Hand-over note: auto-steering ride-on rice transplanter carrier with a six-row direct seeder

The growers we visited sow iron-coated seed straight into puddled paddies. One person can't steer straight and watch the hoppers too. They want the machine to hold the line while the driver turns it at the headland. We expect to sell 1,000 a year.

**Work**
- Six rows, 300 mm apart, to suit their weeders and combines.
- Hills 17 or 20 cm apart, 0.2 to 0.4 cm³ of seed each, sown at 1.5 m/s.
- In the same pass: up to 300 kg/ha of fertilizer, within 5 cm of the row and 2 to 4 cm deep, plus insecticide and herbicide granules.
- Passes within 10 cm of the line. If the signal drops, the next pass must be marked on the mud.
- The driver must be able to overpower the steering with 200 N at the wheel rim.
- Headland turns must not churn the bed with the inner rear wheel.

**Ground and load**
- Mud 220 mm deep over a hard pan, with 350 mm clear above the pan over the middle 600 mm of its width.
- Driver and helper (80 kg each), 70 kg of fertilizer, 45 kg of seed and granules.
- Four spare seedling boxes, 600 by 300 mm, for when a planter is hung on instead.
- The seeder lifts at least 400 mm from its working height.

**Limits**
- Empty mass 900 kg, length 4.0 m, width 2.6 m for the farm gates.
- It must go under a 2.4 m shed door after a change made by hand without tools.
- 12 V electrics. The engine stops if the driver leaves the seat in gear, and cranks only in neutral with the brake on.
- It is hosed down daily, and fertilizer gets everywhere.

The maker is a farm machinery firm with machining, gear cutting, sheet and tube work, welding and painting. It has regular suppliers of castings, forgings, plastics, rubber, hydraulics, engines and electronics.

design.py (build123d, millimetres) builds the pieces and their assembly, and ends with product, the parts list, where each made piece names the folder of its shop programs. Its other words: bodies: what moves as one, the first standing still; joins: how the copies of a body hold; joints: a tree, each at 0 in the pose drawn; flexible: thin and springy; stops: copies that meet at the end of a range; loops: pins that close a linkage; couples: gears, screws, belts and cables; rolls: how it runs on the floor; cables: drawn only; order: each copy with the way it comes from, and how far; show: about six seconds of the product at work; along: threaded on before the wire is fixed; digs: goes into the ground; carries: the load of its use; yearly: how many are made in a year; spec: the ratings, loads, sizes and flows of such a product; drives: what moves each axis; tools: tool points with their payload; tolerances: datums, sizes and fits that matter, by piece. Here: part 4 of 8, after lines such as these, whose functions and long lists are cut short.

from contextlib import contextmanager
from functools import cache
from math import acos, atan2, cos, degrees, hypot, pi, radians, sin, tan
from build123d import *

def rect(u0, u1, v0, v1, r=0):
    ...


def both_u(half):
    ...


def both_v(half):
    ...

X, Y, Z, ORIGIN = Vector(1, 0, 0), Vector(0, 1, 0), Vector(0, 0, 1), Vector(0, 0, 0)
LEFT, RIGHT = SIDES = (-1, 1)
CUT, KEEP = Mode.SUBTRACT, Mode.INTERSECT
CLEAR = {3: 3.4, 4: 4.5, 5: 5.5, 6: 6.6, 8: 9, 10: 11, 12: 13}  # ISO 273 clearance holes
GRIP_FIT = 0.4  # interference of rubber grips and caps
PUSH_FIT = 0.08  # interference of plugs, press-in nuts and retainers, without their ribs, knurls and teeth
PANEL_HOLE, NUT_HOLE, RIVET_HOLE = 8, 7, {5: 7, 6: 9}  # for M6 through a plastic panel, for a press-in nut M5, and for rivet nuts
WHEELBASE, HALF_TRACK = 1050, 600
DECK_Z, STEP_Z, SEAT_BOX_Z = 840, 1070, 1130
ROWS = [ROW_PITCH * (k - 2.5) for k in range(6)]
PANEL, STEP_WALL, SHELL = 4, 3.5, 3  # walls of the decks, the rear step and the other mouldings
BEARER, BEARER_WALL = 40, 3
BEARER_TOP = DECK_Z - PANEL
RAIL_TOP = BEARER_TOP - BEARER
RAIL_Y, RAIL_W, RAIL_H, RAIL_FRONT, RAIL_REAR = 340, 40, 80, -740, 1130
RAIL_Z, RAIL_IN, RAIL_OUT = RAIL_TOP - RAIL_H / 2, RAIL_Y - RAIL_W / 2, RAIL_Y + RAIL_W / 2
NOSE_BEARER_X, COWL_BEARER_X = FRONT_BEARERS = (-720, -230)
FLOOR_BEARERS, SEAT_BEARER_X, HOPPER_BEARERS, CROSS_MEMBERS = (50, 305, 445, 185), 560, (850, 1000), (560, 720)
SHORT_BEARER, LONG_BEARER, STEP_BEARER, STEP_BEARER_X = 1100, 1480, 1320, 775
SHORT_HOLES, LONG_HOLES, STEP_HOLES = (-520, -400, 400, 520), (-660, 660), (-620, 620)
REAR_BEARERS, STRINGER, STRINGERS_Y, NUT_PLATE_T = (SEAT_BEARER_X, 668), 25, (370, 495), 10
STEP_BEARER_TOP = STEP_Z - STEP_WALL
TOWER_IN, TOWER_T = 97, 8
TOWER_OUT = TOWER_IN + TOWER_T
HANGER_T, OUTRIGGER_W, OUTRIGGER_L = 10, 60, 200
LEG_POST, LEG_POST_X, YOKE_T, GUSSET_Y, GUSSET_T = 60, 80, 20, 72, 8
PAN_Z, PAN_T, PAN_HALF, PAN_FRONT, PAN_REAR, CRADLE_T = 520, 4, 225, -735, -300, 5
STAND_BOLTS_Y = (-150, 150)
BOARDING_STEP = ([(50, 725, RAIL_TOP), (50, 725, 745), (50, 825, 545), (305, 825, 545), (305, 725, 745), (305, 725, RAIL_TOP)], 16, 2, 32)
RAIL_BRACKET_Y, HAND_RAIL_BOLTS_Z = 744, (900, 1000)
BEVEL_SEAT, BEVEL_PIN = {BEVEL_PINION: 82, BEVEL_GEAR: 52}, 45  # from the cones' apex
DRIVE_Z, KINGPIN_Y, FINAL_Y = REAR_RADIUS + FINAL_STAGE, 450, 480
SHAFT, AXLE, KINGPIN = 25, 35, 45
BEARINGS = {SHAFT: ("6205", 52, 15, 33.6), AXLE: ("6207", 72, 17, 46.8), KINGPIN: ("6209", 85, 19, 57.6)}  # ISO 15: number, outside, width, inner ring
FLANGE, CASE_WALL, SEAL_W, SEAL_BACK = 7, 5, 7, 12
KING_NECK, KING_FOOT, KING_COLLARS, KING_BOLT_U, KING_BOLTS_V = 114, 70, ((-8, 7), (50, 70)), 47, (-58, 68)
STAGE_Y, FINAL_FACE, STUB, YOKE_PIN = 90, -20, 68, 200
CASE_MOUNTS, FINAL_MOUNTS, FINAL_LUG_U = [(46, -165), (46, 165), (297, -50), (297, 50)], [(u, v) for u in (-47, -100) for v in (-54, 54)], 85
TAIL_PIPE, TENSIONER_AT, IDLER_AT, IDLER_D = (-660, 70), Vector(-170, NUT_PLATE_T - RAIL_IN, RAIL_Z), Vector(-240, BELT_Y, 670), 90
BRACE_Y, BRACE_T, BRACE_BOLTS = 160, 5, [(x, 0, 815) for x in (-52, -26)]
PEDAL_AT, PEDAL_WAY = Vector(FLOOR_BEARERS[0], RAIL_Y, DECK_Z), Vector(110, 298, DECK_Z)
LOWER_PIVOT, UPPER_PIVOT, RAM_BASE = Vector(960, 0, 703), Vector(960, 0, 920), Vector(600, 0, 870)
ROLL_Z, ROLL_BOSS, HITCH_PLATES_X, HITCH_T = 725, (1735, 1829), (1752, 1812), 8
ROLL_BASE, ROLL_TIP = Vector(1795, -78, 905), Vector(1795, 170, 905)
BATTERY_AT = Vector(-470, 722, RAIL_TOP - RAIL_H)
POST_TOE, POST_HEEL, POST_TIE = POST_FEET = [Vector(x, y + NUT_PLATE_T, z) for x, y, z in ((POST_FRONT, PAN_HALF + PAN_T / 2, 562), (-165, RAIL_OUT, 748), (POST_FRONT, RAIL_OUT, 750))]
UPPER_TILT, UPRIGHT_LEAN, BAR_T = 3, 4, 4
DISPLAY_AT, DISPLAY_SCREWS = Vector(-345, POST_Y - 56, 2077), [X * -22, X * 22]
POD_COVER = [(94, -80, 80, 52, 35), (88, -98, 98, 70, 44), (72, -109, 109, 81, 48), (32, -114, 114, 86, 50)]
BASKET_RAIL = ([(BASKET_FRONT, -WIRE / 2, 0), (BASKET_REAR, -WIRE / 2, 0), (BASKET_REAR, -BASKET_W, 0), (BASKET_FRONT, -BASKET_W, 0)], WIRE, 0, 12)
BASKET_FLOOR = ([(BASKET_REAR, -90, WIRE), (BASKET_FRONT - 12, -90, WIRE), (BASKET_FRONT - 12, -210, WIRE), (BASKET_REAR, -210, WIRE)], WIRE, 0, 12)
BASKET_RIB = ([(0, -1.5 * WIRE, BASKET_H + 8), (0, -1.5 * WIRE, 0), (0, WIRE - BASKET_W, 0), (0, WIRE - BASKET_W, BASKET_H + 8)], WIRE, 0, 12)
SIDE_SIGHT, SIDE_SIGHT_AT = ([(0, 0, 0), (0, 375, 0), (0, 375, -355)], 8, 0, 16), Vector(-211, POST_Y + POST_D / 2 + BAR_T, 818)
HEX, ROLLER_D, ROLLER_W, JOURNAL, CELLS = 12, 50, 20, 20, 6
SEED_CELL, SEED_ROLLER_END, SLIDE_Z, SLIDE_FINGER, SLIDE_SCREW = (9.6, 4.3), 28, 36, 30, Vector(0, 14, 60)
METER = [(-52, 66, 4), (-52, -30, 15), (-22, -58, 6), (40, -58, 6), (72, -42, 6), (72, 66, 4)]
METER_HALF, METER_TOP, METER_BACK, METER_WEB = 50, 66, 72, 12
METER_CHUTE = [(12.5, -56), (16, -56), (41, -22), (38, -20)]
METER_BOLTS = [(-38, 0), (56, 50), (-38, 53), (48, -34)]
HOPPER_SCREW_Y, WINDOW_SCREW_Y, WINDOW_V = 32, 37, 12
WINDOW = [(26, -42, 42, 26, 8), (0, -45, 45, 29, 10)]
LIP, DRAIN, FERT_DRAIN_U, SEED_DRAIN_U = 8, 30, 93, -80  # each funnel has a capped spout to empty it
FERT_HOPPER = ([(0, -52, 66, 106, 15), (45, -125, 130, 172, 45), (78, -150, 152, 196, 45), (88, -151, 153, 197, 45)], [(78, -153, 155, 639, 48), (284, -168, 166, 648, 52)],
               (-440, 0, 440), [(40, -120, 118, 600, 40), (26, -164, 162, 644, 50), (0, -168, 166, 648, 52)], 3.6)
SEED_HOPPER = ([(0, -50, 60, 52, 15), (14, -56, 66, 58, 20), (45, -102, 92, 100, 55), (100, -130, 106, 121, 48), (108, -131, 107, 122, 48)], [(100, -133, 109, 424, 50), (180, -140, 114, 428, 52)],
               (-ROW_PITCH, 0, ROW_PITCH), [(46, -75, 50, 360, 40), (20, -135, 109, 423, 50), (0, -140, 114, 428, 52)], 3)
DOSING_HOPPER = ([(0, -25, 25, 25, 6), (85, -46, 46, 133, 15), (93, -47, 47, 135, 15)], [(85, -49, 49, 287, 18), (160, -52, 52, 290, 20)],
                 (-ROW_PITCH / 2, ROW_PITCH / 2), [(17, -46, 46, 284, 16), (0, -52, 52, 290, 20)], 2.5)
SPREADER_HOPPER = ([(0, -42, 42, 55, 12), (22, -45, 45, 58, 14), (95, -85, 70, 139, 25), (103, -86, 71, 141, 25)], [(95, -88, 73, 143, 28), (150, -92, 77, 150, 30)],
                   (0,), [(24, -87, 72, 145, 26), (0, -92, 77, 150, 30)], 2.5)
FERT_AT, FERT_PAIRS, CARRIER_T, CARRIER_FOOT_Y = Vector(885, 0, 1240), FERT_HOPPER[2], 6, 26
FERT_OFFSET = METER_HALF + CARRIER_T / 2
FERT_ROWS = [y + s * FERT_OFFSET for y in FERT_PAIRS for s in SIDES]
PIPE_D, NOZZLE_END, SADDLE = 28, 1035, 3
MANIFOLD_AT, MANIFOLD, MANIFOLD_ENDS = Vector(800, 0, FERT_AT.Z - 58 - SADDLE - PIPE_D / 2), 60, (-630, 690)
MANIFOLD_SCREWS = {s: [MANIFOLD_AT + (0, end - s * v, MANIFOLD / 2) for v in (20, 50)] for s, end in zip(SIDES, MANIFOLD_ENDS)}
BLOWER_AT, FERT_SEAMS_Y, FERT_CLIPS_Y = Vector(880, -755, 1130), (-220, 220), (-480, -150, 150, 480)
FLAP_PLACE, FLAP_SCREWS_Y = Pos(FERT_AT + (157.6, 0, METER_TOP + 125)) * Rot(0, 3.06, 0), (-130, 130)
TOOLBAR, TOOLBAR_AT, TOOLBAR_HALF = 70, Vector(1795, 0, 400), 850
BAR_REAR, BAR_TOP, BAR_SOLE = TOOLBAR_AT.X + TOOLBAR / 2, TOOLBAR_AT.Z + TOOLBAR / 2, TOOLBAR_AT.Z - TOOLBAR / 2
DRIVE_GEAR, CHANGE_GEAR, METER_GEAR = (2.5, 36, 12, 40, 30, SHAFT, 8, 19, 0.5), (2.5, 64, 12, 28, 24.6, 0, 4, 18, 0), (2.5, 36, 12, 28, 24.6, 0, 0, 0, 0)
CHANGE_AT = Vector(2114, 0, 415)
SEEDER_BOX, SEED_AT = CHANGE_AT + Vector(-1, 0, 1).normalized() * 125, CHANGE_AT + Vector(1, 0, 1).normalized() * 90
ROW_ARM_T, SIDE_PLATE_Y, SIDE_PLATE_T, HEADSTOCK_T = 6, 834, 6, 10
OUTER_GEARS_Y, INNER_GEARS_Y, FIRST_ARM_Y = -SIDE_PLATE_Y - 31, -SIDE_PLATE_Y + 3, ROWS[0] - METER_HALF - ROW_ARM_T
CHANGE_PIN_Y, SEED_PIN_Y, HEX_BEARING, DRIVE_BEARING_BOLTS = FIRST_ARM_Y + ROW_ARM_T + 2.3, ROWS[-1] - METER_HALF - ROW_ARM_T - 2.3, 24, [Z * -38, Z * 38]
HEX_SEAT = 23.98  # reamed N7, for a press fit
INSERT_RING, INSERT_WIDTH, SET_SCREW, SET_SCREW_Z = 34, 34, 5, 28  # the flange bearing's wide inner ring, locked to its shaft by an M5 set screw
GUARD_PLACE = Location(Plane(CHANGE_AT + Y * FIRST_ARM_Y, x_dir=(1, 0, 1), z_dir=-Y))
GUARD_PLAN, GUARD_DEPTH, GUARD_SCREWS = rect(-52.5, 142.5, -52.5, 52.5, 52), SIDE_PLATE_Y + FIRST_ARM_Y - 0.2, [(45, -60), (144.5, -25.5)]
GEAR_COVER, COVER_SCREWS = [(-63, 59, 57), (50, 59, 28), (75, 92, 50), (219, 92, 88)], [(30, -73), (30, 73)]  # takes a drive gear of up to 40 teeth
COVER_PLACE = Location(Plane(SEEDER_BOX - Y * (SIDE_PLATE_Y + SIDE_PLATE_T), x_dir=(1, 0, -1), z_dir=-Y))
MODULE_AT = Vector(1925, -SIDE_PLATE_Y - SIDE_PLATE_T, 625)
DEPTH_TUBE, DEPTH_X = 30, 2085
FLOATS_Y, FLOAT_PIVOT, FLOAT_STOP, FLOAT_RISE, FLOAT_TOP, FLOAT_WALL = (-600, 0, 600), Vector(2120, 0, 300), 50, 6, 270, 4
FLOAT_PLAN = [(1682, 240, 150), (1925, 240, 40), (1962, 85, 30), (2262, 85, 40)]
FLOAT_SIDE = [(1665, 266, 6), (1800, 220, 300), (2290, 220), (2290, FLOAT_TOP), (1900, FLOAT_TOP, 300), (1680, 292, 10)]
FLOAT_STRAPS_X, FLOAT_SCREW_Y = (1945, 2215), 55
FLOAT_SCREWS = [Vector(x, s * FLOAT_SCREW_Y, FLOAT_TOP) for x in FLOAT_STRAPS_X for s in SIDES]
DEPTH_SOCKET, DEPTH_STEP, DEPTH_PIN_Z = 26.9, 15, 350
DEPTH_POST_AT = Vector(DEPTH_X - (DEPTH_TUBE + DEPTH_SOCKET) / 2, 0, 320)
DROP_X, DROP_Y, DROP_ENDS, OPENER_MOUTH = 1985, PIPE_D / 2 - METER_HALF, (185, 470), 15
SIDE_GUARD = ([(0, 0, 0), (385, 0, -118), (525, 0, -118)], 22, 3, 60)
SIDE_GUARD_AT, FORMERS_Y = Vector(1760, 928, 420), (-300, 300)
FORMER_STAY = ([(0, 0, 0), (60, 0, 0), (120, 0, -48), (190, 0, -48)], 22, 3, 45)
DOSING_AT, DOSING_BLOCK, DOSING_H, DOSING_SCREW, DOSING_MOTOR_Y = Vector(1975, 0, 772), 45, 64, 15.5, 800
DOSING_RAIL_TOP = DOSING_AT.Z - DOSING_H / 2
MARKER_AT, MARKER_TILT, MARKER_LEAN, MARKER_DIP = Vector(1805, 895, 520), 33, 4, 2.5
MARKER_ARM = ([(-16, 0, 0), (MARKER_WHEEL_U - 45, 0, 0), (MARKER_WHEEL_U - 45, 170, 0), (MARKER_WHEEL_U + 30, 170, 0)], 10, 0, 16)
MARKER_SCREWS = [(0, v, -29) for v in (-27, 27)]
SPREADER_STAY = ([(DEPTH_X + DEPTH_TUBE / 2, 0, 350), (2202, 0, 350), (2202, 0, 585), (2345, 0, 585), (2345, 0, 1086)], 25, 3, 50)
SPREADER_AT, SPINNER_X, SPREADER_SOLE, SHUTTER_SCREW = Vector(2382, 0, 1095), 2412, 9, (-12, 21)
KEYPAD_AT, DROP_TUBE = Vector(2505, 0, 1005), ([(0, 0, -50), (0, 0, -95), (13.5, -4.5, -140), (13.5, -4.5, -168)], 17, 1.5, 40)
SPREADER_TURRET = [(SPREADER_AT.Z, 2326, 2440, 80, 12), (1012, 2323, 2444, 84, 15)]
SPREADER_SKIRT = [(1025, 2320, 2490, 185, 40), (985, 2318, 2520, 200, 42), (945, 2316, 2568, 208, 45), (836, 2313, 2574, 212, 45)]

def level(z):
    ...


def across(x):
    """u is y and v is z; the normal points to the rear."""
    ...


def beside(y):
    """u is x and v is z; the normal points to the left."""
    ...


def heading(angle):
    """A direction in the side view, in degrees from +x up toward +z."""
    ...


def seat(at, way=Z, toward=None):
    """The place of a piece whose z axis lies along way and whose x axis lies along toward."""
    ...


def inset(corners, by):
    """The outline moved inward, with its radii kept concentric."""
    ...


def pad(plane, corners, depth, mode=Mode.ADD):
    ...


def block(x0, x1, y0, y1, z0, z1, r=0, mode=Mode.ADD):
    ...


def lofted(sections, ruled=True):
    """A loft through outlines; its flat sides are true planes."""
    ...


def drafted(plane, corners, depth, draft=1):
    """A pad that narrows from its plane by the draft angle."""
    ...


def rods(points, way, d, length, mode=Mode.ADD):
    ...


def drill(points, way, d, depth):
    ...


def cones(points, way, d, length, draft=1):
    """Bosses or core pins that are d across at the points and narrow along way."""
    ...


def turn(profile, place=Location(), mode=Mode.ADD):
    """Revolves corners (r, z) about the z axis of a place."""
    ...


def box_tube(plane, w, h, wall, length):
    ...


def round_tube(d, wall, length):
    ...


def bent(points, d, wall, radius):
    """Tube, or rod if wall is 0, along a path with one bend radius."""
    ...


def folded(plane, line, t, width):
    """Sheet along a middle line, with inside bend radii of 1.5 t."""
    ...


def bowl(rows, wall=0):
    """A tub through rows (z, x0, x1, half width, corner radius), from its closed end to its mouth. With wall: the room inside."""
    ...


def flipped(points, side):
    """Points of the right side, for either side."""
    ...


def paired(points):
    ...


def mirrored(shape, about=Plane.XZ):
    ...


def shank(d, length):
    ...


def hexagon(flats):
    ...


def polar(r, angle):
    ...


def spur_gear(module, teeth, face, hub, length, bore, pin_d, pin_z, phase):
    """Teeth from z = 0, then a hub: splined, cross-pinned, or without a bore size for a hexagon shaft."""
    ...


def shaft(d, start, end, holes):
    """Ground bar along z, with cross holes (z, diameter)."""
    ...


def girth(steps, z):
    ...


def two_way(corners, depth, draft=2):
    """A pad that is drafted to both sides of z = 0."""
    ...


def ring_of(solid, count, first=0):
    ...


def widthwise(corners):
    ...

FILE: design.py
def make_receiver_dome():
    with BuildPart() as part:
        add(bowl(POD_COVER))
        add(bowl(POD_COVER, SHELL), mode=CUT)
    return part.part


def make_guidance_display():
    with BuildPart() as part:
        pad(beside(22), rect(-65, 65, 0, 75, 10), 44)
        pad(beside(-20), rect(-53, 53, 10, 65, 4), 2, CUT)
        drill(DISPLAY_SCREWS, Z, 5, 12)
    return part.part


def make_basket_rail():
    with BuildPart() as part:
        bent(*BASKET_RAIL)
    return part.part


def make_basket_rib():
    with BuildPart() as part:
        bent(*BASKET_RIB)
    return part.part


def make_basket_floor():
    with BuildPart() as part:
        bent(*BASKET_FLOOR)
    return part.part


def make_basket_plate():
    with BuildPart() as part:
        block(-18, 18, -72, 72, -BAR_T, 0, 4)
    return part.part


def make_sight_lug():
    with BuildPart() as part:
        block(-14, 14, -25, 25, -BAR_T, 0, 4)
    return part.part


def make_side_sight_rod():
    with BuildPart() as part:
        bent(*SIDE_SIGHT)
    return part.part


# ---------------------------------------------------------------- meters and hoppers

@cache
def meter_half(window, journal=JOURNAL + 0.3):
    """The left half: it meets its mate on z = 0, and is cored from both sides of its web."""
    web, inner, outer = level(METER_WEB), METER_WEB - 1.5, METER_WEB + 1.5
    with BuildPart() as part:
        add([drafted(web, METER, -METER_WEB, 0.6), drafted(web, METER, METER_HALF - METER_WEB, 0.6)])
        add([drafted(level(0), inset(METER, SHELL), inner), drafted(level(METER_HALF), inset(METER, SHELL), outer - METER_HALF, 0.6)], mode=CUT)
        add([drafted(level(0), mouth, inner) for mouth in (rect(-12, 12, 60, 70), rect(-12, 12, -62, -50), *[rect(66, 76, -22, 42)] * window)], mode=CUT)
        add([drafted(level(inner), rib, -inner) for rib in ([(-50, 39), (-50, 43), (-19.5, 17.5), (-21.5, 15)], rect(14, 17, 34, 64), rect(23, 26, 30, 64), METER_CHUTE)])
        for way, length in ((Z, METER_HALF - METER_WEB), (-Z, METER_WEB)):
            add(cones([(*p, METER_WEB) for p in METER_BOLTS], way, 13, length, 0.6))
            add(cones([Vector(*p, METER_WEB) + way * length for p in METER_BOLTS], -way, 6.4 + 2 * length * tan(radians(0.6)), length, 0.6), mode=CUT)
        add(cones([Z * outer], Z, journal + 5.7, 8))
        add(cones([Z * (outer + 8)], -Z, journal + 0.24, 11, 0.6), mode=CUT)
        drill([(0, METER_TOP + 1, HOPPER_SCREW_Y)], -Y, NUT_HOLE, 7)
        if window:
            drill([(METER_BACK + 1, WINDOW_V, WINDOW_SCREW_Y)], -X, NUT_HOLE, 7)
    return part.part


def make_left_seed_meter_half():
    return meter_half(True)


def make_right_seed_meter_half():
    return mirrored(meter_half(True, ROLLER_D), Plane.XY)


def make_left_fertilizer_meter_half():
    return meter_half(False)


def make_right_fertilizer_meter_half():
    return mirrored(meter_half(False), Plane.XY)


def cell_centres(cell, depth, z):
    return [polar(ROLLER_D / 2 + cell / 2 - depth, radians(a)) + Z * z for a in range(30, 360, 360 // CELLS)]


def roller(cell, depth, end, journal_end, journal=10):
    """Cells run along the axis to its end; the lands between them are cored."""
    half, centres = ROLLER_W / 2, cell_centres(cell, depth, end)
    deep = end + half - 2
    with BuildPart() as part:
        add(cones([Z * -half], Z, ROLLER_D, end + half, 0.6))
        add([*cones(centres, -Z, cell, deep, 0.6), *cones([Z * end], -Z, ROLLER_D - 5, deep, 0.6)[0].cut(*cones(centres, -Z, cell + 4.4, deep + 1, -0.6)).solids()], mode=CUT)
        add(cones([Z * -half], -Z, JOURNAL, journal, 0.6) + cones([Z * (2 - half)], Z, JOURNAL + 0.3, journal_end + half - 2, 0.6))
        add([drafted(level(1.5 - half), hexagon(HEX + 0.2), length, -0.6) for length in (-5 - journal, 40)], mode=CUT)
    return part.part


def make_seed_roller():
    return roller(*SEED_CELL, SEED_ROLLER_END, SEED_ROLLER_END, 17)


def make_roller_retainer():
    with BuildPart() as part:
        turn(rect(JOURNAL / 2 - 0.13 - PUSH_FIT / 2, 15, 0, 2))
    return part.part


def make_cell_slide():
    """Sets the seed rate: its fingers leave 6 to 18 mm of each cell open, 0.15 to 0.5 cm3 a hill."""
    fingers = cones(cell_centres(*SEED_CELL, SLIDE_Z), -Z, SEED_CELL[0] - 0.3, SLIDE_FINGER, 0.6)
    with BuildPart() as part:
        rods([Z * SLIDE_Z], Z, ROLLER_D + 2, SHELL)
        add([finger & cones([Z * SLIDE_Z], -Z, ROLLER_D - 0.4, SLIDE_FINGER, 0.6)[0] for finger in fingers])
        add(cones([Z * (SLIDE_Z + SHELL)], Z, 22, SLIDE_SCREW.Z + 6 - SLIDE_Z - SHELL, 0.6))
        add([drafted(level(SLIDE_Z + SHELL / 2), hexagon(HEX + 0.2), length, -0.6) for length in (-5, 35)], mode=CUT)
        drill([Z * SLIDE_SCREW.Z], Y, 4, 15)
    return part.part


def make_thumb_screw():
    with BuildPart() as part:
        turn([*shank(4, SLIDE_SCREW.Y - HEX / 2), (6, 0), (6, 7, 1), (0, 7)])
    return part.part


def make_knob_screw():
    with BuildPart() as part:
        turn([*shank(8, 25), (8, 0), (8, 10), (12.5, 10), (12.5, 20, 2), (0, 20)])
    return part.part


def make_fertilizer_roller():
    return roller(13, 9, ROLLER_W / 2, ROLLER_W)


def make_cut_off_brush():
    with BuildPart() as part:
        block(17, 23, 32, METER_TOP - SHELL - 0.3, -ROLLER_W / 2 - 0.4, ROLLER_W / 2 + 0.4)
        block(18, 22, 17.6, 32, -ROLLER_W / 2, ROLLER_W / 2)
    return part.part


def make_meter_window():
    with BuildPart() as part:
        add([bowl(WINDOW), drafted(level(0), rect(-49, 49, -44, 44, 8), 2.5), drafted(level(WINDOW[0][0]), rect(-40, 40, -24, 24, 6), 1.2, 20)])
        add([bowl(WINDOW, 2.5), drafted(level(WINDOW[0][0] + 1.2), rect(-36.5, 36.5, -20.5, 20.5, 4), -1.2, 20)], mode=CUT)
        drill([Y * s * WINDOW_SCREW_Y for s in SIDES], Z, CLEAR[5], SHELL)
    return part.part


def hopper_body(hopper, wall=0):
    funnel, bin_rows, places = hopper[:3]
    return bowl(bin_rows, wall).fuse(*(Pos(0, y, 0) * bowl(funnel, wall) for y in places))


def lip(row, z, depth):
    return drafted(level(z), inset(rect(row[1], row[2], -row[3], row[3], row[4]), -LIP), depth)


def drains(kind, u, wall=0):
    return cones([(u, y, 0) for y in kind[2]] if u else [], Z, DRAIN - 2 * wall, 44 + wall, -1)


def hopper(kind, outlets, outlet_d, screws, screw_d, drain_u=0):
    rim, wall = kind[1][-1], kind[4]
    with BuildPart() as part:
        add([hopper_body(kind), lip(rim, rim[0], -SHELL), *drains(kind, drain_u)])
        add(hopper_body(kind, wall), mode=CUT)
        for bore in drains(kind, drain_u, 2.5):
            add(bore, mode=CUT)
        drill([(0, y + v, 0) for y in kind[2] for v in outlets], Z, outlet_d, wall)
        drill([(u, y + v, 0) for y in kind[2] for u, v in screws], Z, screw_d, wall)
    return part.part


def make_drain_cap():
    r = (DRAIN - GRIP_FIT) / 2
    with BuildPart() as part:
        turn([(0, -2.5), (r + 2.5, -2.5, 1), (r + 2.5, 6), (r, 6), (r, 0), (0, 0)])
    return part.part


def lid(kind, panels=()):
    """Panels are raised fields (y, half length) on its crown."""
    top, front, rear = kind[3][0][:3]
    with BuildPart() as part:
        add([bowl(kind[3]), lip(kind[3][-1], 0, SHELL), *(drafted(level(top), rect(front + 18, rear - 18, y - half, y + half, 20), 1, 45) for y, half in panels)])
        add(bowl(kind[3], min(kind[4], SHELL)), mode=CUT)
    return part.part


def make_fertilizer_hopper():
    floor, rim = FERT_HOPPER[1]
    with BuildPart() as part:
        add(hopper(FERT_HOPPER, (-FERT_OFFSET, FERT_OFFSET), 22, [(0, s * (FERT_OFFSET + HOPPER_SCREW_Y)) for s in SIDES], CLEAR[6], FERT_DRAIN_U))
        for wall, s in ((1, -1), (2, 1)):  # a seam between the compartments, and stiffeners under the lip
            for places, length in ((FERT_SEAMS_Y, 195), (FERT_CLIPS_Y, 30)):
                low, high = rim[0] - length, rim[0] - 1
                foot = rim[wall] + (floor[wall] - rim[wall]) * length / (rim[0] - floor[0])
                add([lofted([(level(z), rect(*sorted((x - s, x + s * out)), y - half, y + half)) for z, x, out, half in ((low, foot, 0.5, 1), (high, rim[wall], 2, 3))]) for y in places])
        drill([spot(FLAP_PLACE, 1, y + v, 0) - FERT_AT - Z * METER_TOP for y in FERT_PAIRS for v in FLAP_SCREWS_Y], aim(FLAP_PLACE, -X), NUT_HOLE, 8)
    return part.part


def make_seed_hopper():
    return hopper(SEED_HOPPER, (0,), 22, [(0, s * HOPPER_SCREW_Y) for s in SIDES], CLEAR[6], SEED_DRAIN_U)


def make_insecticide_hopper():
    return hopper(DOSING_HOPPER, (0,), 12, [(s * DOSING_SCREW, 0) for s in SIDES], 6)


def make_herbicide_hopper():
    return hopper(SPREADER_HOPPER, (0,), 14, [(0, s * 36) for s in SIDES], CLEAR[6])


def make_fertilizer_lid():
    return lid(FERT_HOPPER, [(y, 180) for y in (-400, 0, 400)])


def make_seed_lid():
    return lid(SEED_HOPPER, [(0, 90)])


def make_insecticide_lid():
    return lid(DOSING_HOPPER)


def make_herbicide_lid():
    return lid(SPREADER_HOPPER)


def make_lid_clip():
    with BuildPart() as part:
        pad(beside(15), both_v([(0, SHELL), (-6, SHELL - 0.2), (-6, SHELL + 0.4), (0.6, SHELL + 0.6, 0.6)]), 30)
    return part.part


def hex_shaft(start, end, pins):
    with BuildPart() as part:
        pad(level(start), hexagon(HEX), end - start)
        drill([(-HEX, 0, z) for z in pins], X, 4, 2 * HEX)
    return part.part


# ---------------------------------------------------------------- fertilizer unit

def make_air_manifold():
    with BuildPart() as part:
        box_tube(beside(MANIFOLD_ENDS[1]), MANIFOLD, MANIFOLD, 2.5, MANIFOLD_ENDS[1] - MANIFOLD_ENDS[0])
        drill([(MANIFOLD / 2, y, 0) for y in FERT_ROWS], -X, 20, 2.5)
        drill([p - MANIFOLD_AT for s in SIDES for p in MANIFOLD_SCREWS[s]], -Z, RIVET_HOLE[6], 2.5)
    return part.part


def make_air_nozzle():
    start = MANIFOLD_AT.X + MANIFOLD / 2
    with BuildPart() as part:
        round_tube(PIPE_D, 1.5, NOZZLE_END - start)
        drill([Z * (FERT_AT.X - start)], X, 20, PIPE_D)
    return part.part

def make_pipe_saddle():
    """Seals the meter's outlet to the air nozzle, and stands 0.4 proud until the meter presses it."""
    top = PIPE_D / 2 + SADDLE + 0.4
    with BuildPart() as part:
        block(-19, 19, -17, 17, 2, top, 3)
        add(lofted([(level(top), rect(-12.5, 12.5, -11, 11, 2)), (level(8), rect(-9, 9, -9, 9, 8))]), mode=CUT)
        drill([X * -20], X, PIPE_D, 40)
    return part.part


def make_meter_carrier():
    start, sole = MANIFOLD_AT.X + MANIFOLD / 2, STEP_Z + CARRIER_T / 2
    with BuildPart() as part:
        folded(across(start), [(0, FERT_AT.Z + METER_TOP - 3), (0, sole), (CARRIER_FOOT_Y + 14, sole)], CARRIER_T, HOPPER_BEARERS[1] + 18 - start)
        pad(beside(5), [(1030, 1100), (955, 1190, 30), (955, 1320), (1030, 1320)], 10, CUT)
        drill([FERT_AT - Y * 5], Y, 20, 10)
        drill([FERT_AT + (u, -5, v) for u, v in METER_BOLTS], Y, 6, 10)
        drill([(x, CARRIER_FOOT_Y, STEP_Z) for x in HOPPER_BEARERS], Z, 7, CARRIER_T)
    return part.part


def make_fertilizer_shaft():
    return hex_shaft(FERT_ROWS[0] - 45, FERT_ROWS[-1] + 40, [FERT_ROWS[-1] + 25])


def make_fertilizer_motor():
    with BuildPart() as part:
        pad(level(0), [(-48, -32, 10), (36, -32, 10), (68, 40, 8), (68, 61, 8), (-10, 61, 10), (-48, 20, 10)], 6)
        turn([(0, 6), (30, 6), (30, 84, 5), (0, 84)])
        drill([ORIGIN], Z, JOURNAL + 0.1, 25)
        drill(METER_BOLTS[:2], Z, CLEAR[6], 6)
    return part.part


def make_fertilizer_motor_shaft():
    with BuildPart() as part:
        rods([Z * -24], Z, JOURNAL, 49)
        pad(level(-24), hexagon(HEX - PUSH_FIT / 2), 19.2, CUT)
    return part.part


def manifold_lug(side):
    inner = MANIFOLD_SCREWS[side][1]
    block(inner.X - 14, inner.X + 14, *sorted((inner.Y - side * 12, inner.Y + side * 70)), inner.Z, inner.Z + 6, 5)
    drill(MANIFOLD_SCREWS[side], Z, CLEAR[6], 6)


def make_blower():
    with BuildPart() as part:
        turn([(36, -22), (42, -22), (42, 0), (106, 4, 14), (106, 36), (114, 36), (114, 44), (106, 44), (106, 58), (109, 59), (109, 62), (106, 63), (106, 78, 12),
              (84, 80), (84, 92, 3), (62, 93), (62, 100, 2), (50, 101), (46, 222, 6), (0, 222), (0, 60), (36, 60)], Pos(BLOWER_AT))
        for r, z, count in ((111, 30, 8), (73, 79, 4)):  # the screws of the casing and of the motor
            rods([BLOWER_AT + polar(r, 2 * pi * (k + 0.5) / count) + Z * z for k in range(count)], Z, 11, 19)
        pad(beside(MANIFOLD_ENDS[0]), rect(MANIFOLD_AT.X - 30, MANIFOLD_AT.X + 30, MANIFOLD_AT.Z - 30, MANIFOLD_AT.Z + 30, 8), 120)
        manifold_lug(LEFT)
    return part.part


def make_intake_duct():
    with BuildPart() as part:
        bent([(0, 0, -2), (0, 0, -125), (-200, 25, -205), (-235, 110, -205)], 90, 3, 60)
        turn(rect(44, 46.5, -18, -6))  # hose clip
        rods([(-12, -49, -12)], X, 10, 24)
    return part.part


def make_residue_box():
    end = MANIFOLD_ENDS[1]
    with BuildPart() as part:
        block(850, 1075, end + 25, end + 125, 1165, 1285, 14)
        block(MANIFOLD_AT.X - 32, 880, end, end + 80, MANIFOLD_AT.Z - 32, 1320, 12)
        bent([(960, end + 100, 1280), (960, end + 100, 1335), (805, end + 106, 1335), (805, end + 106, 1050), (900, end + 60, 1050)], 46, 0, 45)
        rods([(805, end + 106, z) for z in range(1102, 1285, 12)], Z, 50, 6)  # the hose's ribs
        manifold_lug(RIGHT)
    return part.part


def make_splash_flap():
    with BuildPart() as part:
        pad(across(0), rect(-155, 155, -170, 22, 6), SHELL)
        drill([Y * y for y in FLAP_SCREWS_Y], X, CLEAR[5], SHELL)
    return part.part


# ---------------------------------------------------------------- seeder

def make_toolbar():
    with BuildPart() as part:
        box_tube(beside(TOOLBAR_HALF), TOOLBAR, TOOLBAR, 4, 2 * TOOLBAR_HALF)
        drill([(0, s * 25, -TOOLBAR / 2) for s in SIDES], Z, RIVET_HOLE[6], 4)
    return part.part


def make_headstock():
    with BuildPart() as part:
        pad(across(BAR_REAR), [(-90, BAR_SOLE + 8, 5), (90, BAR_SOLE + 8, 5), (90, 760, 40), (ROLL_TIP.Y + 32, ROLL_TIP.Z + 5, 15), (ROLL_TIP.Y - 8, ROLL_TIP.Z + 32, 15), (20, 790, 40), (-60, 780, 40), (-90, 600, 40)], HEADSTOCK_T)
        drill([(BAR_REAR, 0, ROLL_Z)], X, AXLE + 0.2, HEADSTOCK_T)
        drill([(BAR_REAR, 0, SEEDER_BOX.Z)], X, 84, HEADSTOCK_T)
        pad(across(BAR_REAR), rect(-20, 20, SEEDER_BOX.Z, SEEDER_BOX.Z + 135, 15), HEADSTOCK_T, CUT)  # room for the punch on the yoke's pin
    return part.part


def make_headstock_rib():
    with BuildPart() as part:
        pad(beside(4), [(0, BAR_TOP), (0, 640), (-10, 640, 4), (-55, 520, 30), (-55, BAR_TOP)], 8)
    return part.part


def make_row_arm():
    with BuildPart() as part:
        pad(beside(0), [(BAR_REAR, BAR_SOLE), (2190, BAR_SOLE, 15), (2246, 450, 15), (2246, 540, 8), (2115, 540, 10), (2060, BAR_TOP - 10, 30), (BAR_REAR, BAR_TOP)], ROW_ARM_T)
        drill([SEED_AT], -Y, JOURNAL, ROW_ARM_T)
        drill([CHANGE_AT], -Y, HEX_SEAT, ROW_ARM_T)
        drill([spot(GUARD_PLACE, *p) - Y * FIRST_ARM_Y for p in GUARD_SCREWS], -Y, 5, ROW_ARM_T)
        drill([SEED_AT + (u, 0, v) for u, v in METER_BOLTS[:2]], -Y, 6, ROW_ARM_T)
    return part.part


def make_side_plate():
    with BuildPart() as part:
        pad(beside(0), [(BAR_REAR, BAR_SOLE), (2150, BAR_SOLE, 15), (2150, 428, 15), (2128, 450, 15), (2112, 548, 12), (2010, 560, 20), (1985, 680, 30), (1880, 680, 30), (1868, 600, 30), (1950, 520, 20), (1950, BAR_TOP, 15), (BAR_REAR, BAR_TOP)], SIDE_PLATE_T)
        drill([CHANGE_AT], -Y, HEX_SEAT, SIDE_PLATE_T)
        drill([SEEDER_BOX], -Y, DRIVE_GEAR[3] + 4, SIDE_PLATE_T)
        drill([SEEDER_BOX + p for p in DRIVE_BEARING_BOLTS], -Y, 8, SIDE_PLATE_T)
        pad(Plane(SEEDER_BOX, heading(45), -Y), rect(0, 120, -SHAFT / 2 - 1, SHAFT / 2 + 1), SIDE_PLATE_T, CUT)
        drill([(p.X, 0, p.Z) for p in (MODULE_AT, *(spot(COVER_PLACE, *c) for c in COVER_SCREWS))], -Y, 6, SIDE_PLATE_T)
        drill([(MODULE_AT.X, 0, MODULE_AT.Z + 26)], -Y, 28, SIDE_PLATE_T)
    return part.part


def make_depth_tube():
    with BuildPart() as part:
        box_tube(beside(SIDE_PLATE_Y), DEPTH_TUBE, DEPTH_TUBE, 2, 2 * SIDE_PLATE_Y)
    return part.part


def make_seed_shield():
    with BuildPart() as part:
        folded(level(312), both_v([(2226, METER_HALF - 0.75), (2142, METER_HALF - 0.75)]), 1.5, 104)
        pad(beside(60), [(2227, 400), (2190, 311), (2227, 311)], 120, CUT)
    return part.part


def make_opener_pipe():
    with BuildPart() as part:
        round_tube(PIPE_D, 1.5, DROP_ENDS[1] - DROP_ENDS[0])
        pad(beside(PIPE_D), [(-PIPE_D, -OPENER_MOUTH / 2), (PIPE_D, 1.5 * OPENER_MOUTH), (PIPE_D, -OPENER_MOUTH / 2)], 2 * PIPE_D, CUT)
    return part.part


def make_guard_bracket():
    with BuildPart() as part:
        box_tube(beside(0), 60, 60, 3, SIDE_GUARD_AT.Y - SIDE_GUARD[1] / 2 - TOOLBAR_HALF + 36)
    return part.part


def make_guard_plate():
    with BuildPart() as part:
        block(-30, 30, -30, 30, -4, 0, 6)
    return part.part


def make_side_guard():
    with BuildPart() as part:
        bent(*SIDE_GUARD)
    return part.part


def make_former_stay():
    with BuildPart() as part:
        bent(*FORMER_STAY)
    return part.part


def make_groove_former():
    with BuildPart() as part:
        folded(beside(30), [(-75, -1), (-40, -1), (0, -85), (35, -85), (35, -45)], 2, 60)
    return part.part


def make_mud_guard():
    with BuildPart() as part:
        folded(beside(175), [(1700, 612), (1670, 600), (1648, BAR_SOLE - 1), (1800, BAR_SOLE - 1)], 2, 350)
    return part.part


def make_depth_socket():
    with BuildPart() as part:
        round_tube(DEPTH_SOCKET, 3.2, 3 * DEPTH_STEP)
        drill([(0, -DEPTH_SOCKET, DEPTH_STEP)], Y, 8.4, 2 * DEPTH_SOCKET)
    return part.part


def make_depth_post():
    """Its four tapped holes set the openers 5, 20, 35 or 50 mm under the float's sole"""
    with BuildPart() as part:
        rods([ORIGIN], Z, 20, 6 * DEPTH_STEP)
        drill([(0, -20, k * DEPTH_STEP) for k in range(1, 5)], Y, 8, 40)
    return part.part


def make_float_hanger():
    top, rise = DEPTH_POST_AT.Z - FLOAT_PIVOT.Z - 1.5, FLOAT_STOP * sin(radians(FLOAT_RISE))
    with BuildPart() as part:
        folded(across(-FLOAT_STOP - 30), both_u([(28.5, -12), (28.5, top)]), 3, FLOAT_STOP + 45)
        drill([Y * -40], Y, 8.25, 80)
        pad(beside(40), rect(-FLOAT_STOP - 5, -FLOAT_STOP + 5, -4.03, rise + 4.03, 4), 80, CUT)
    return part.part


def make_float_bracket():
    front, rear = FLOAT_STRAPS_X
    with BuildPart() as part:
        folded(across(front - 20), both_u([(31.6, FLOAT_PIVOT.Z + 12), (31.6, FLOAT_TOP + 4)]), 2, rear - front + 40)
        drill([FLOAT_PIVOT + (u, -40, 0) for u in (0, -FLOAT_STOP)], Y, 8.25, 80)
    return part.part


def make_float_strap():
    """Two of them spread the load over the float's back: 300 N at a corner of the planing part pulls a screw with 260 N."""
    with BuildPart() as part:
        block(-20, 20, -FLOAT_SCREW_Y - 18, FLOAT_SCREW_Y + 18, 0, 3, 8)
        drill([Y * s * FLOAT_SCREW_Y for s in SIDES], Z, PANEL_HOLE, 3)
    return part.part


def float_body(wall=0):
    plan = both_v(FLOAT_PLAN)
    hull = lofted([(level(z), inset(plan, by + wall)) for z, by in ((215, 16), (240, 3), (262, 0), (300, 14))])
    return (hull & widthwise(inset(FLOAT_SIDE, wall))).solid()


def make_float():
    with BuildPart() as part:
        add(float_body())
        add(float_body(FLOAT_WALL), mode=CUT)
        drill(FLOAT_SCREWS, -Z, RIVET_HOLE[6], FLOAT_WALL)
    return part.part


def make_float_nut():
    """Without the four legs that setting spreads behind the wall"""
    r = RIVET_HOLE[6] / 2
    with BuildPart() as part:
        turn([(CLEAR[6] / 2, 0), (r, 0), (r, -17), (r - 1, -18), (0, -18), (0, -16), (3, -16), (3, -5), (CLEAR[6] / 2, -5)])
    return part.part


def make_float_sensor():
    with BuildPart() as part:
        block(-14, 14, -34, 34, -6, 0, 6)
        rods([ORIGIN], -Z, 26, 22)
        drill([Y * -25, Y * 25], -Z, CLEAR[6], 6)
    return part.part


def make_seeder_drive_shaft():
    return shaft(SHAFT, -STUB, -OUTER_GEARS_Y, [(BEVEL_PIN, 8), (-OUTER_GEARS_Y - DRIVE_GEAR[7], 8)])


def make_change_shaft():
    return hex_shaft(OUTER_GEARS_Y, CHANGE_PIN_Y + 8, [OUTER_GEARS_Y + CHANGE_GEAR[7], CHANGE_PIN_Y])


def make_seed_shaft():
    return hex_shaft(INNER_GEARS_Y, ROWS[-1] + 74, [SEED_PIN_Y])


def make_drive_gear():
    return spur_gear(*DRIVE_GEAR)


def make_change_gear():
    return spur_gear(*CHANGE_GEAR)


def make_meter_gear():
    return spur_gear(*METER_GEAR)


def make_hexagon_bearing(inner):
    with BuildPart() as part:
        turn(rect(0, 9, 0, ROW_ARM_T) if inner else rect(9.02, HEX_BEARING / 2, 0, ROW_ARM_T))
        turn(inset(rect(8, 10.5, 2, 4), 0 if inner else -0.02), mode=Mode.ADD if inner else CUT)  # the row of balls
        pad(level(0), hexagon(HEX + 0.06), ROW_ARM_T, CUT)
    return part.part


def make_flange_bearing():
    with BuildPart() as part:
        pad(level(0), [(-68, 0, 22), (0, -42, 33), (68, 0, 22), (0, 42, 33)], 10)
        rods([ORIGIN], Z, 58, 20)
        drill([ORIGIN], Z, INSERT_RING + 0.04, 20)
        drill([X * p.Z for p in DRIVE_BEARING_BOLTS], Z, CLEAR[8], 10)
    return part.part


def make_flange_bearing_ring():
    with BuildPart() as part:
        turn(rect(SHAFT / 2, INSERT_RING / 2, 0, INSERT_WIDTH))
        drill([Z * SET_SCREW_Z], X, SET_SCREW, INSERT_RING)
    return part.part


def make_set_screw():
    """ISO 4026 M5 x 5"""
    r = SET_SCREW / 2
    with BuildPart() as part:
        turn([(0, 0), (r, 0), (r, 0.6 - SET_SCREW), (r - 0.6, -SET_SCREW), (0, -SET_SCREW)])
        pad(level(-2), hexagon(2.5), 2, CUT)
    return part.part


def guard_body(wall=0):
    return drafted(level(-wall), inset(GUARD_PLAN, wall), GUARD_DEPTH)


def make_gear_guard():
    """Shuts the two meter gears in against the first row arm"""
    with BuildPart() as part:
        add([guard_body(), *cones(GUARD_SCREWS, Z, 19, SHELL)])
        add(guard_body(2.5), mode=CUT)
        drill([ORIGIN], Z, 16, GUARD_DEPTH)
        drill(GUARD_SCREWS, Z, CLEAR[5], SHELL)
    return part.part


def cover_body(plan, depth, wall=0):
    return lofted([(level(z), inset(plan, by)) for z, by in ((-wall, wall), (depth - 6 - 0.4 * wall, 1.5 + wall), (depth - wall, 7.5 + 0.4 * wall))])


def make_gear_cover():
    with BuildPart() as part:
        add([cover_body(both_v(GEAR_COVER), 42), drafted(level(0), rect(18, 42, -83, 83, 10), SHELL)])
        add([cover_body(both_v(GEAR_COVER), 42, SHELL), drafted(level(42), inset(both_v(GEAR_COVER), 15), -0.8, 45)], mode=CUT)
        drill(COVER_SCREWS, Z, CLEAR[6], SHELL)
    return part.part


def make_module_cover():
    plan = rect(-72, 72, -76, 76, 70)
    with BuildPart() as part:
        add(cover_body(plan, 36))
        add(cover_body(plan, 36, SHELL), mode=CUT)
        drill([ORIGIN], Z, CLEAR[6], 36)
    return part.part


def make_implement_module():
    with BuildPart() as part:
        block(-40, 40, -46, 46, 0, 36 - SHELL, 10)
        drill([Y * 26], Z, 35, 2)
        drill([ORIGIN], Z, CLEAR[6], 36)
    return part.part


def make_dosing_post():
    with BuildPart() as part:
        box_tube(level(0), 25, 25, 2, DOSING_RAIL_TOP - 25 - TOOLBAR_AT.Z)
    return part.part


def make_dosing_rail():
    with BuildPart() as part:
        box_tube(Plane((0, 875, -12.5), X, -Y), 50, 25, 2.5, 875 + SIDE_PLATE_Y)
        drill([Y * y for y in ROWS], -Z, 16, 25)
        drill([(s * DOSING_SCREW, y, 0) for y in ROWS for s in SIDES], -Z, RIVET_HOLE[5], 2.5)
        drill([(s * 12, DOSING_MOTOR_Y + 66, 0) for s in SIDES], -Z, RIVET_HOLE[6], 2.5)
    return part.part


def make_dosing_block():
    half = DOSING_BLOCK / 2
    with BuildPart() as part:
        block(-half, half, -half, half, -DOSING_H / 2, DOSING_H / 2)
        drill([Y * -half], Y, 20.5, DOSING_BLOCK)
        drill([Z * -DOSING_H / 2], Z, 12, DOSING_H)
        drill([(s * DOSING_SCREW, 0, -DOSING_H / 2) for s in SIDES], Z, 6.6, DOSING_H)
    return part.part


def make_dosing_shaft():
    """Four cells under each outlet give up to 1 g a square metre at full speed"""
    end = DOSING_MOTOR_Y - 1
    with BuildPart() as part:
        rods([Z * (ROWS[0] - 30)], Z, 20, end - ROWS[0] + 30)
        for way in (X, Y, -X, -Y):
            drill([way * 10 + Z * y for y in ROWS], -way, 8, 4)
        drill([Z * end], -Z, 12, 22)
        drill([(-12, 0, end - 12)], X, 4, 24)
    return part.part


def make_dosing_motor():
    with BuildPart() as part:
        pad(beside(56), [(-24, -DOSING_H / 2), (24, -DOSING_H / 2), (24, 24, 22), (-24, 24, 22)], 56)
        block(-24, 24, 50, 75, -DOSING_H / 2, 6 - DOSING_H / 2, 4)
        drill([ORIGIN], Y, 12.1, 20)
        drill([(s * 12, 66, 0) for s in SIDES], -Z, CLEAR[6], DOSING_H)
    return part.part


def make_dosing_motor_shaft():
    return shaft(12, -21, 20, [(-13, 4)])


def make_marker_bracket():
    tilt = radians(MARKER_TILT)
    heel = (27 * sin(tilt) + BAR_TOP - 4 - MARKER_AT.Z) / cos(tilt)
    with BuildPart() as part:
        folded(beside(40), [(38, -27), (heel, -27), (heel + 45 * sin(tilt), -27 - 45 * cos(tilt))], 4, 80)
        drill([Z * -29], Z, 30, 4)
        drill(MARKER_SCREWS, Z, CLEAR[6], 4)
    return part.part


def make_marker_motor():
    with BuildPart() as part:
        block(-32, 36, -36, 36, -72, -29, 20)
        rods([(30, 0, -52)], X, 40, 70)
        drill([Z * -29], -Z, 26.1, 30)
        drill(MARKER_SCREWS, -Z, 6, 12)
    return part.part


def make_marker_motor_shaft():
    with BuildPart() as part:
        rods([Z * -59], Z, 26, 74)
        drill([X * -15], X, MARKER_ARM[1] + 0.04, 30)
        drill([Z * 15], -Z, 8, 13)
    return part.part


def make_marker_arm():
    with BuildPart() as part:
        bent(*MARKER_ARM)
    return part.part


def make_marker_gusset():
    corner = MARKER_ARM[0][1][0]
    with BuildPart() as part:
        block(corner - 85, corner + 8, -8, 48, 5, 8, 5)
        block(corner - 65, corner - 15, 14, 32, 5, 8, 5, CUT)
    return part.part


def make_marker_wheel():
    with BuildPart() as part:
        turn(both_v([(112, 0), (111.6, 11), (108.6, 11), (108.3, 1.6), (96, 1.6)]))
        turn(both_v([(5.15, 14), (8.2, 14), (8.6, 1.6), (26, 1.6)]))
        ring_of(two_way(rect(7.5, 149, -1.8, 1.8), 10, 1), 6)
        ring_of(two_way(rect(20, 140, -8, 8), 1.6), 6)
        ring_of(two_way([(122, -1.9), (150, -1.9), (150, 22), (146.4, 22), (146.4, 1.9), (122, 1.9)], 24, 1), 6)
    return part.part


def make_shaft_retainer():
    with BuildPart() as part:
        round_tube(20, 5 + PUSH_FIT / 2, 3)
    return part.part


def make_spreader_stay():
    with BuildPart() as part:
        bent(*SPREADER_STAY)
    return part.part


def make_spreader_plate():
    with BuildPart() as part:
        block(-52, 52, -70, 70, -SPREADER_SOLE, -SHELL, 10)
        drill([ORIGIN], -Z, 14, SPREADER_SOLE)
        drill([(u, s * v, 0) for u, v in ((0, 36), (SPINNER_X - SPREADER_AT.X, 28), SHUTTER_SCREW) for s in SIDES], -Z, 6, SPREADER_SOLE)
    return part.part


def spreader_body(wall=0):
    return bowl(SPREADER_SKIRT, wall) + bowl(SPREADER_TURRET, wall)


def make_spreader_housing():
    with BuildPart() as part:
        add(spreader_body())
        add(spreader_body(SHELL), mode=CUT)
        pad(beside(250), [(2440, 830), (2480, 856, 20), (2535, 917, 20), (2600, 917), (2600, 830)], 500, CUT)
        drill([SPREADER_AT], -Z, 14, SHELL)
        drill([KEYPAD_AT + Z * 12], -Z, 12, 30)  # for the keypad's lead
        drill(paired([SPREADER_AT + Y * 36, (SPINNER_X, 28, SPREADER_AT.Z), SPREADER_AT + SHUTTER_SCREW]), -Z, CLEAR[6], SHELL)
    return part.part


def make_spreader_keypad():
    with BuildPart() as part:
        block(-21, 21, -140, 140, 0, 1.5, 8)
    return part.part


def make_granule_shutter():
    """Opens for a set time at every tenth hill. It feeds the disc 17 mm ahead of its axis, so the fan lies 45 degrees to each side of straight back"""
    with BuildPart() as part:
        block(-20, 10, -14, 14, -50, 0, 3)
        block(-20, -4, -28, 28, -6, 0, 4)
        drill([ORIGIN], -Z, 14, 50)
        bent(*DROP_TUBE)
        drill(paired([(*SHUTTER_SCREW, 0)]), -Z, CLEAR[6], 6)
    return part.part


def make_spinner_motor():
    with BuildPart() as part:
        block(-12, 12, -37, 37, -6, 0, 8)
        rods([ORIGIN], -Z, 36, 90)
        drill([Z * -90], Z, 8.1, 25)
        drill([Y * -28, Y * 28], -Z, CLEAR[6], 8)
    return part.part


def make_spinner_motor_shaft():
    return shaft(8, -196, -65, [(-174, 4)])


def make_spinner_disc():
    with BuildPart() as part:
        turn([(4.03, 0), (50, 0), (50, 3), (7.6, 3), (7.1, 28), (4.28, 28), (4.03, 3)])
        ring_of(drafted(level(3), rect(10, 48, -1.2, 1.2), 11), 4, 45)
        drill([(-10, 0, 22)], X, 4, 20)
    return part.part


# ---------------------------------------------------------------- where each copy goes, in the order of assembly

# Every screw that has no lock nut gets medium thread locker. Screws through plastic or across a tube are only snugged.
PLACES, BODIES, JOINS, ORDER = {}, {"chassis": []}, [], [[]]


def lay(piece, places, body="chassis"):
    """Notes copies of a piece on a body, and gives their names."""
    known = PLACES.setdefault(piece, [])
    names = [f"{piece}-{len(known) + k + 1}" for k in range(len(places))]
    known.extend(places)
    BODIES.setdefault(body, []).extend(names)
    return names


def step(names, way=Z, travel=300, **words):
    ORDER[-1].append({"put": names, **(words or {"from": Vector(way), "travel": travel})})


def join(kind, name, *others):
    JOINS.extend([name, other, kind] for other in others)


def fit(piece, place=Location(), way=Z, travel=300, body="chassis", **joins):
    """Puts one copy in as a step of its own; weld=[...] and the like name what it is joined to."""
    name, = lay(piece, [place], body)
    step([name], way, travel)
    for kind, others in joins.items():
        join(kind, name, *others)
    return name


def screws(piece, points, way, body="chassis", singly=False, travel=0, then=()):
    """Screws whose heads bear at the points and face along way."""
    names = lay(piece, [seat(p, way) for p in points], body)
    for some in [[name] for name in names] if singly else [names]:
        step(some, path=[way * (travel or int(piece.rpartition("x")[2]) + 2), *then])


def rivet_nuts(host, points, way, body="chassis", d=6):
    """Threads for a thin steel wall; the points lie on its face that looks along way."""
    names = lay(f"Rivet nut M{d}", [seat(p, way) for p in points], body)
    step(names, way, 14)
    join("crimp", host, *names)


def with_nuts(piece, place, seats, body="chassis", **way_in):
    """A moulding with its press-in nuts, each (point, way) in the moulding's own coordinates."""
    with group(f"{piece.lower()} {len(PLACES.get(piece, ())) + 1} with nuts", **way_in):
        host = fit(piece, place, body=body)
        for point, way in seats:
            fit("Press-in nut", place * seat(point, way), aim(place, way), 4, body, press=[host])


def nuts(piece, points, way, body="chassis"):
    for p in points:
        fit(piece, seat(p, way), way, 16, body)


def pin(piece, at, way, body, *through):
    return fit(piece, seat(at, way), way, int(piece.rpartition("x")[2]) + 2, body, press=through)


@contextmanager
def group(name, way=Z, travel=300, **words):
    """What is put together aside, and then brought in as one."""
    ORDER.append([])
    yield
    steps = ORDER.pop()
    ORDER[-1].append({"group": name, "steps": steps})
    step(["@" + name], way, travel, **words)


def spot(place, *point):
    """A point of a piece, in the product."""
    return (place * Pos(*point)).position


def aim(place, way):
    return spot(place, *way) - place.position


def plug_ends(tube, place, points, d, *_, ends=2, body="chassis"):
    """Closes both ends of a bent tube, or only its far end."""
    for end, before in (points[:-3:-1], points[:2])[:ends]:
        way = (spot(place, *end) - spot(place, *before)).normalized()
        fit(f"Tube plug {d}", seat(spot(place, *end), way), way, 30, body, press=[tube])


def copies(piece, shape):
    return [place * shape for place in PLACES[piece]]

def swung(side):
    """Turns a right-hand piece round for the left side."""
    return Rot(0, 0, 90 - 90 * side)


# The frame is MIG welded; then the holes for the drive train are drilled and tapped in one jig, and it is powder coated as one.
rails = {s: fit("Rail", Pos(RAIL_FRONT, s * RAIL_Y, RAIL_Z)) for s in SIDES}
members = [fit("Cross member", Pos(x, 0, RAIL_Z), weld=rails.values()) for x in CROSS_MEMBERS]
cradles = [fit("Cradle plate", Pos(x, 0, 0), weld=rails.values()) for x in (PAN_FRONT - CRADLE_T, PAN_REAR)]
pan = fit("Engine pan", weld=cradles)
for s in SIDES:
    for p, host in zip(flipped(POST_FEET, s), (pan, rails[s], rails[s])):
        fit("Nut plate", seat(p, Y * s, X), Y * s, weld=[host])
fit("Nut plate", seat(TENSIONER_AT, Y, X), Y, 50, weld=[rails[LEFT]])
fit("Pump hanger", way=-Z, weld=[rails[LEFT]])
fit("Battery tray", Pos(BATTERY_AT), -Z, weld=[rails[RIGHT]])
front_bearers = [fit("Short bearer", Pos(x, 0, BEARER_TOP), weld=rails.values()) for x in FRONT_BEARERS]
floor_bearers = [fit("Long bearer", Pos(x, 0, BEARER_TOP), weld=rails.values()) for x in FLOOR_BEARERS]
for y in [s * y for s in SIDES for y in STRINGERS_Y]:
    fit("Long stringer", Pos(0, y, 0), weld=front_bearers)
    fit("Short stringer", Pos(0, y, 0), weld=[front_bearers[1], floor_bearers[0]])
for s in SIDES:
    fit("Pedal boss", Pos(PEDAL_AT.X + s * 34, RAIL_Y, RAIL_TOP), weld=[rails[RIGHT]])
    fit("Brace lug", Pos(0, s * (BRACE_Y - BRACE_T / 2 - 4), 0), weld=floor_bearers[:1])
fit("Steering plate", way=-Z, weld=[front_bearers[1], floor_bearers[0]])
towers = {s: fit("Tower plate", Pos(0, s * (TOWER_IN + TOWER_T / 2), 0), weld=members) for s in SIDES}
for p in (UPPER_PIVOT, RAM_BASE):
    fit("Pin keeper", seat(p - Y * TOWER_OUT, -Y, X), -Y, 50, weld=[towers[LEFT]])
seat_bearer = fit("Long bearer", Pos(SEAT_BEARER_X, 0, STEP_BEARER_TOP), weld=towers.values())
fit("Long bearer", Pos(REAR_BEARERS[1], 0, STEP_BEARER_TOP), weld=towers.values())
fit("Step bearer", Pos(STEP_BEARER_X, 0, STEP_BEARER_TOP), weld=towers.values())
for x in HOPPER_BEARERS:
    fit("Hopper bearer", Pos(x, 0, STEP_Z), weld=towers.values())
fit("Seat plate", Pos(0, 0, SEAT_BOX_Z - STEP_WALL), weld=[fit("Seat post", Pos(SEAT_BEARER_X, s * 100, STEP_BEARER_TOP), weld=[seat_bearer]) for s in SIDES])
for u, v in CASE_MOUNTS:
    fit("Case post", Pos(u, v, DRIVE_Z + FLANGE), -Z, weld=[floor_bearers[u > 100]])
for s in SIDES:
    back = WHEELBASE + FLANGE + HANGER_T
    front, rear = (fit("Outrigger", Pos(x + OUTRIGGER_W / 2, s * (RAIL_OUT + OUTRIGGER_L / 2), RAIL_Z), -Z, weld=[rails[s]]) for x in (LEG_POST_X - OUTRIGGER_W, back))
    join("weld", front, floor_bearers[0])
    leg_post = fit("Front hanger", Pos(LEG_POST_X + LEG_POST / 2, s * (RAIL_OUT + LEG_POST / 2), 0), -Z, weld=[front, rails[s]])
    for v in reversed(KING_BOLTS_V):
        fit("Hanger yoke", seat((0, s * KINGPIN_Y, DRIVE_Z + v), Z * s, X), -Z, weld=[leg_post])
    hanger = fit("Rear hanger", Pos(back - HANGER_T / 2, 0, 0) * swung(s), -Z, weld=[rear])
    for t in SIDES:
        gusset = fit("Hanger gusset", Pos(back, s * FINAL_Y + t * GUSSET_Y, 0), -Z, weld=[hanger, rear])
        fit("Hanger lug", Pos(back - HANGER_T / 2, s * FINAL_Y, DRIVE_Z - FINAL_LUG_U) * swung(t), -Z, weld=[gusset])
    fit("Case lug", seat((WHEELBASE, 0, DRIVE_Z + FLANGE + HANGER_T / 2), Z * -s, -X), -Z, weld=[towers[s]])
    bracket = fit("Rail bracket", Pos(SEAT_BEARER_X, s * RAIL_BRACKET_Y, 0) * swung(s), -Z, weld=[seat_bearer])
    for z in HAND_RAIL_BOLTS_Z:
        fit("Crush sleeve", seat((SEAT_BEARER_X, s * (RAIL_BRACKET_Y - 30), z), Y * s), Y * s, 70, weld=[bracket])
    fit("Splash plate", Pos(SEAT_BEARER_X - BEARER / 2 - 1, 0, 0) * swung(s), Y * s, 700, weld=[seat_bearer, rails[s]])
    middle = (FLOOR_BEARERS[0] + FLOOR_BEARERS[1]) / 2
    stirrup = fit("Boarding step", Pos(middle, 0, 0) * swung(s) * Pos(-middle, 0, 0), -Z, weld=floor_bearers[:2])
    fit("Step tread", Pos(middle, s * BOARDING_STEP[0][2][1], BOARDING_STEP[0][2][2] + BOARDING_STEP[1] / 2), Y * s, weld=[stirrup])
for piece, holes in (("Short bearer", SHORT_HOLES), ("Long bearer", LONG_HOLES), ("Step bearer", STEP_HOLES), ("Hopper bearer", [y + CARRIER_FOOT_Y for y in FERT_PAIRS])):
    for k, place in enumerate(PLACES[piece], 1):
        rivet_nuts(f"{piece}-{k}", [spot(place, 0, y, 0) for y in holes], Z)
for name, x in zip(front_bearers, FRONT_BEARERS):
    rivet_nuts(name, [(x + BEARER / 2, y, BEARER_TOP - BEARER / 2) for y in STAND_BOLTS_Y], X)

def bearing(at, way, body, on, bore=SHAFT, housing="chassis", come=None, travel=300):
    """A ball bearing from the point along way, pressed onto its shaft."""
    number = BEARINGS[bore][0]
    rings = lay(f"Inner ring {number}", [seat(at, way)], body) + lay(f"Outer ring {number}", [seat(at, way)], housing)
    step(rings, come or way, travel)
    join("press", rings[0], on)


def seal(centre, way, end, kind="Seal", bore=SHAFT, housing="chassis", come=None, travel=300):
    fit(f"{kind} {bore}", seat(centre + way * (end - SEAL_BACK), way), come or way, travel, housing)


def shaft_in(piece, sizes, place, body, way=Z):
    """Lays a drive shaft, and notes the places of its circlips in the order of their fitting."""
    name = fit(piece, place, way, body=body)
    CLIPS[name] = [(f"Circlip {girth(sizes['steps'], z + side)}", place * seat(Z * z, Z * side, X), body) for z, side in sizes["clips"]]
    return name


def circlip(on, come):
    piece, place, body = CLIPS[on].pop(0)
    fit(piece, place, come, 150, body, snap=[on])
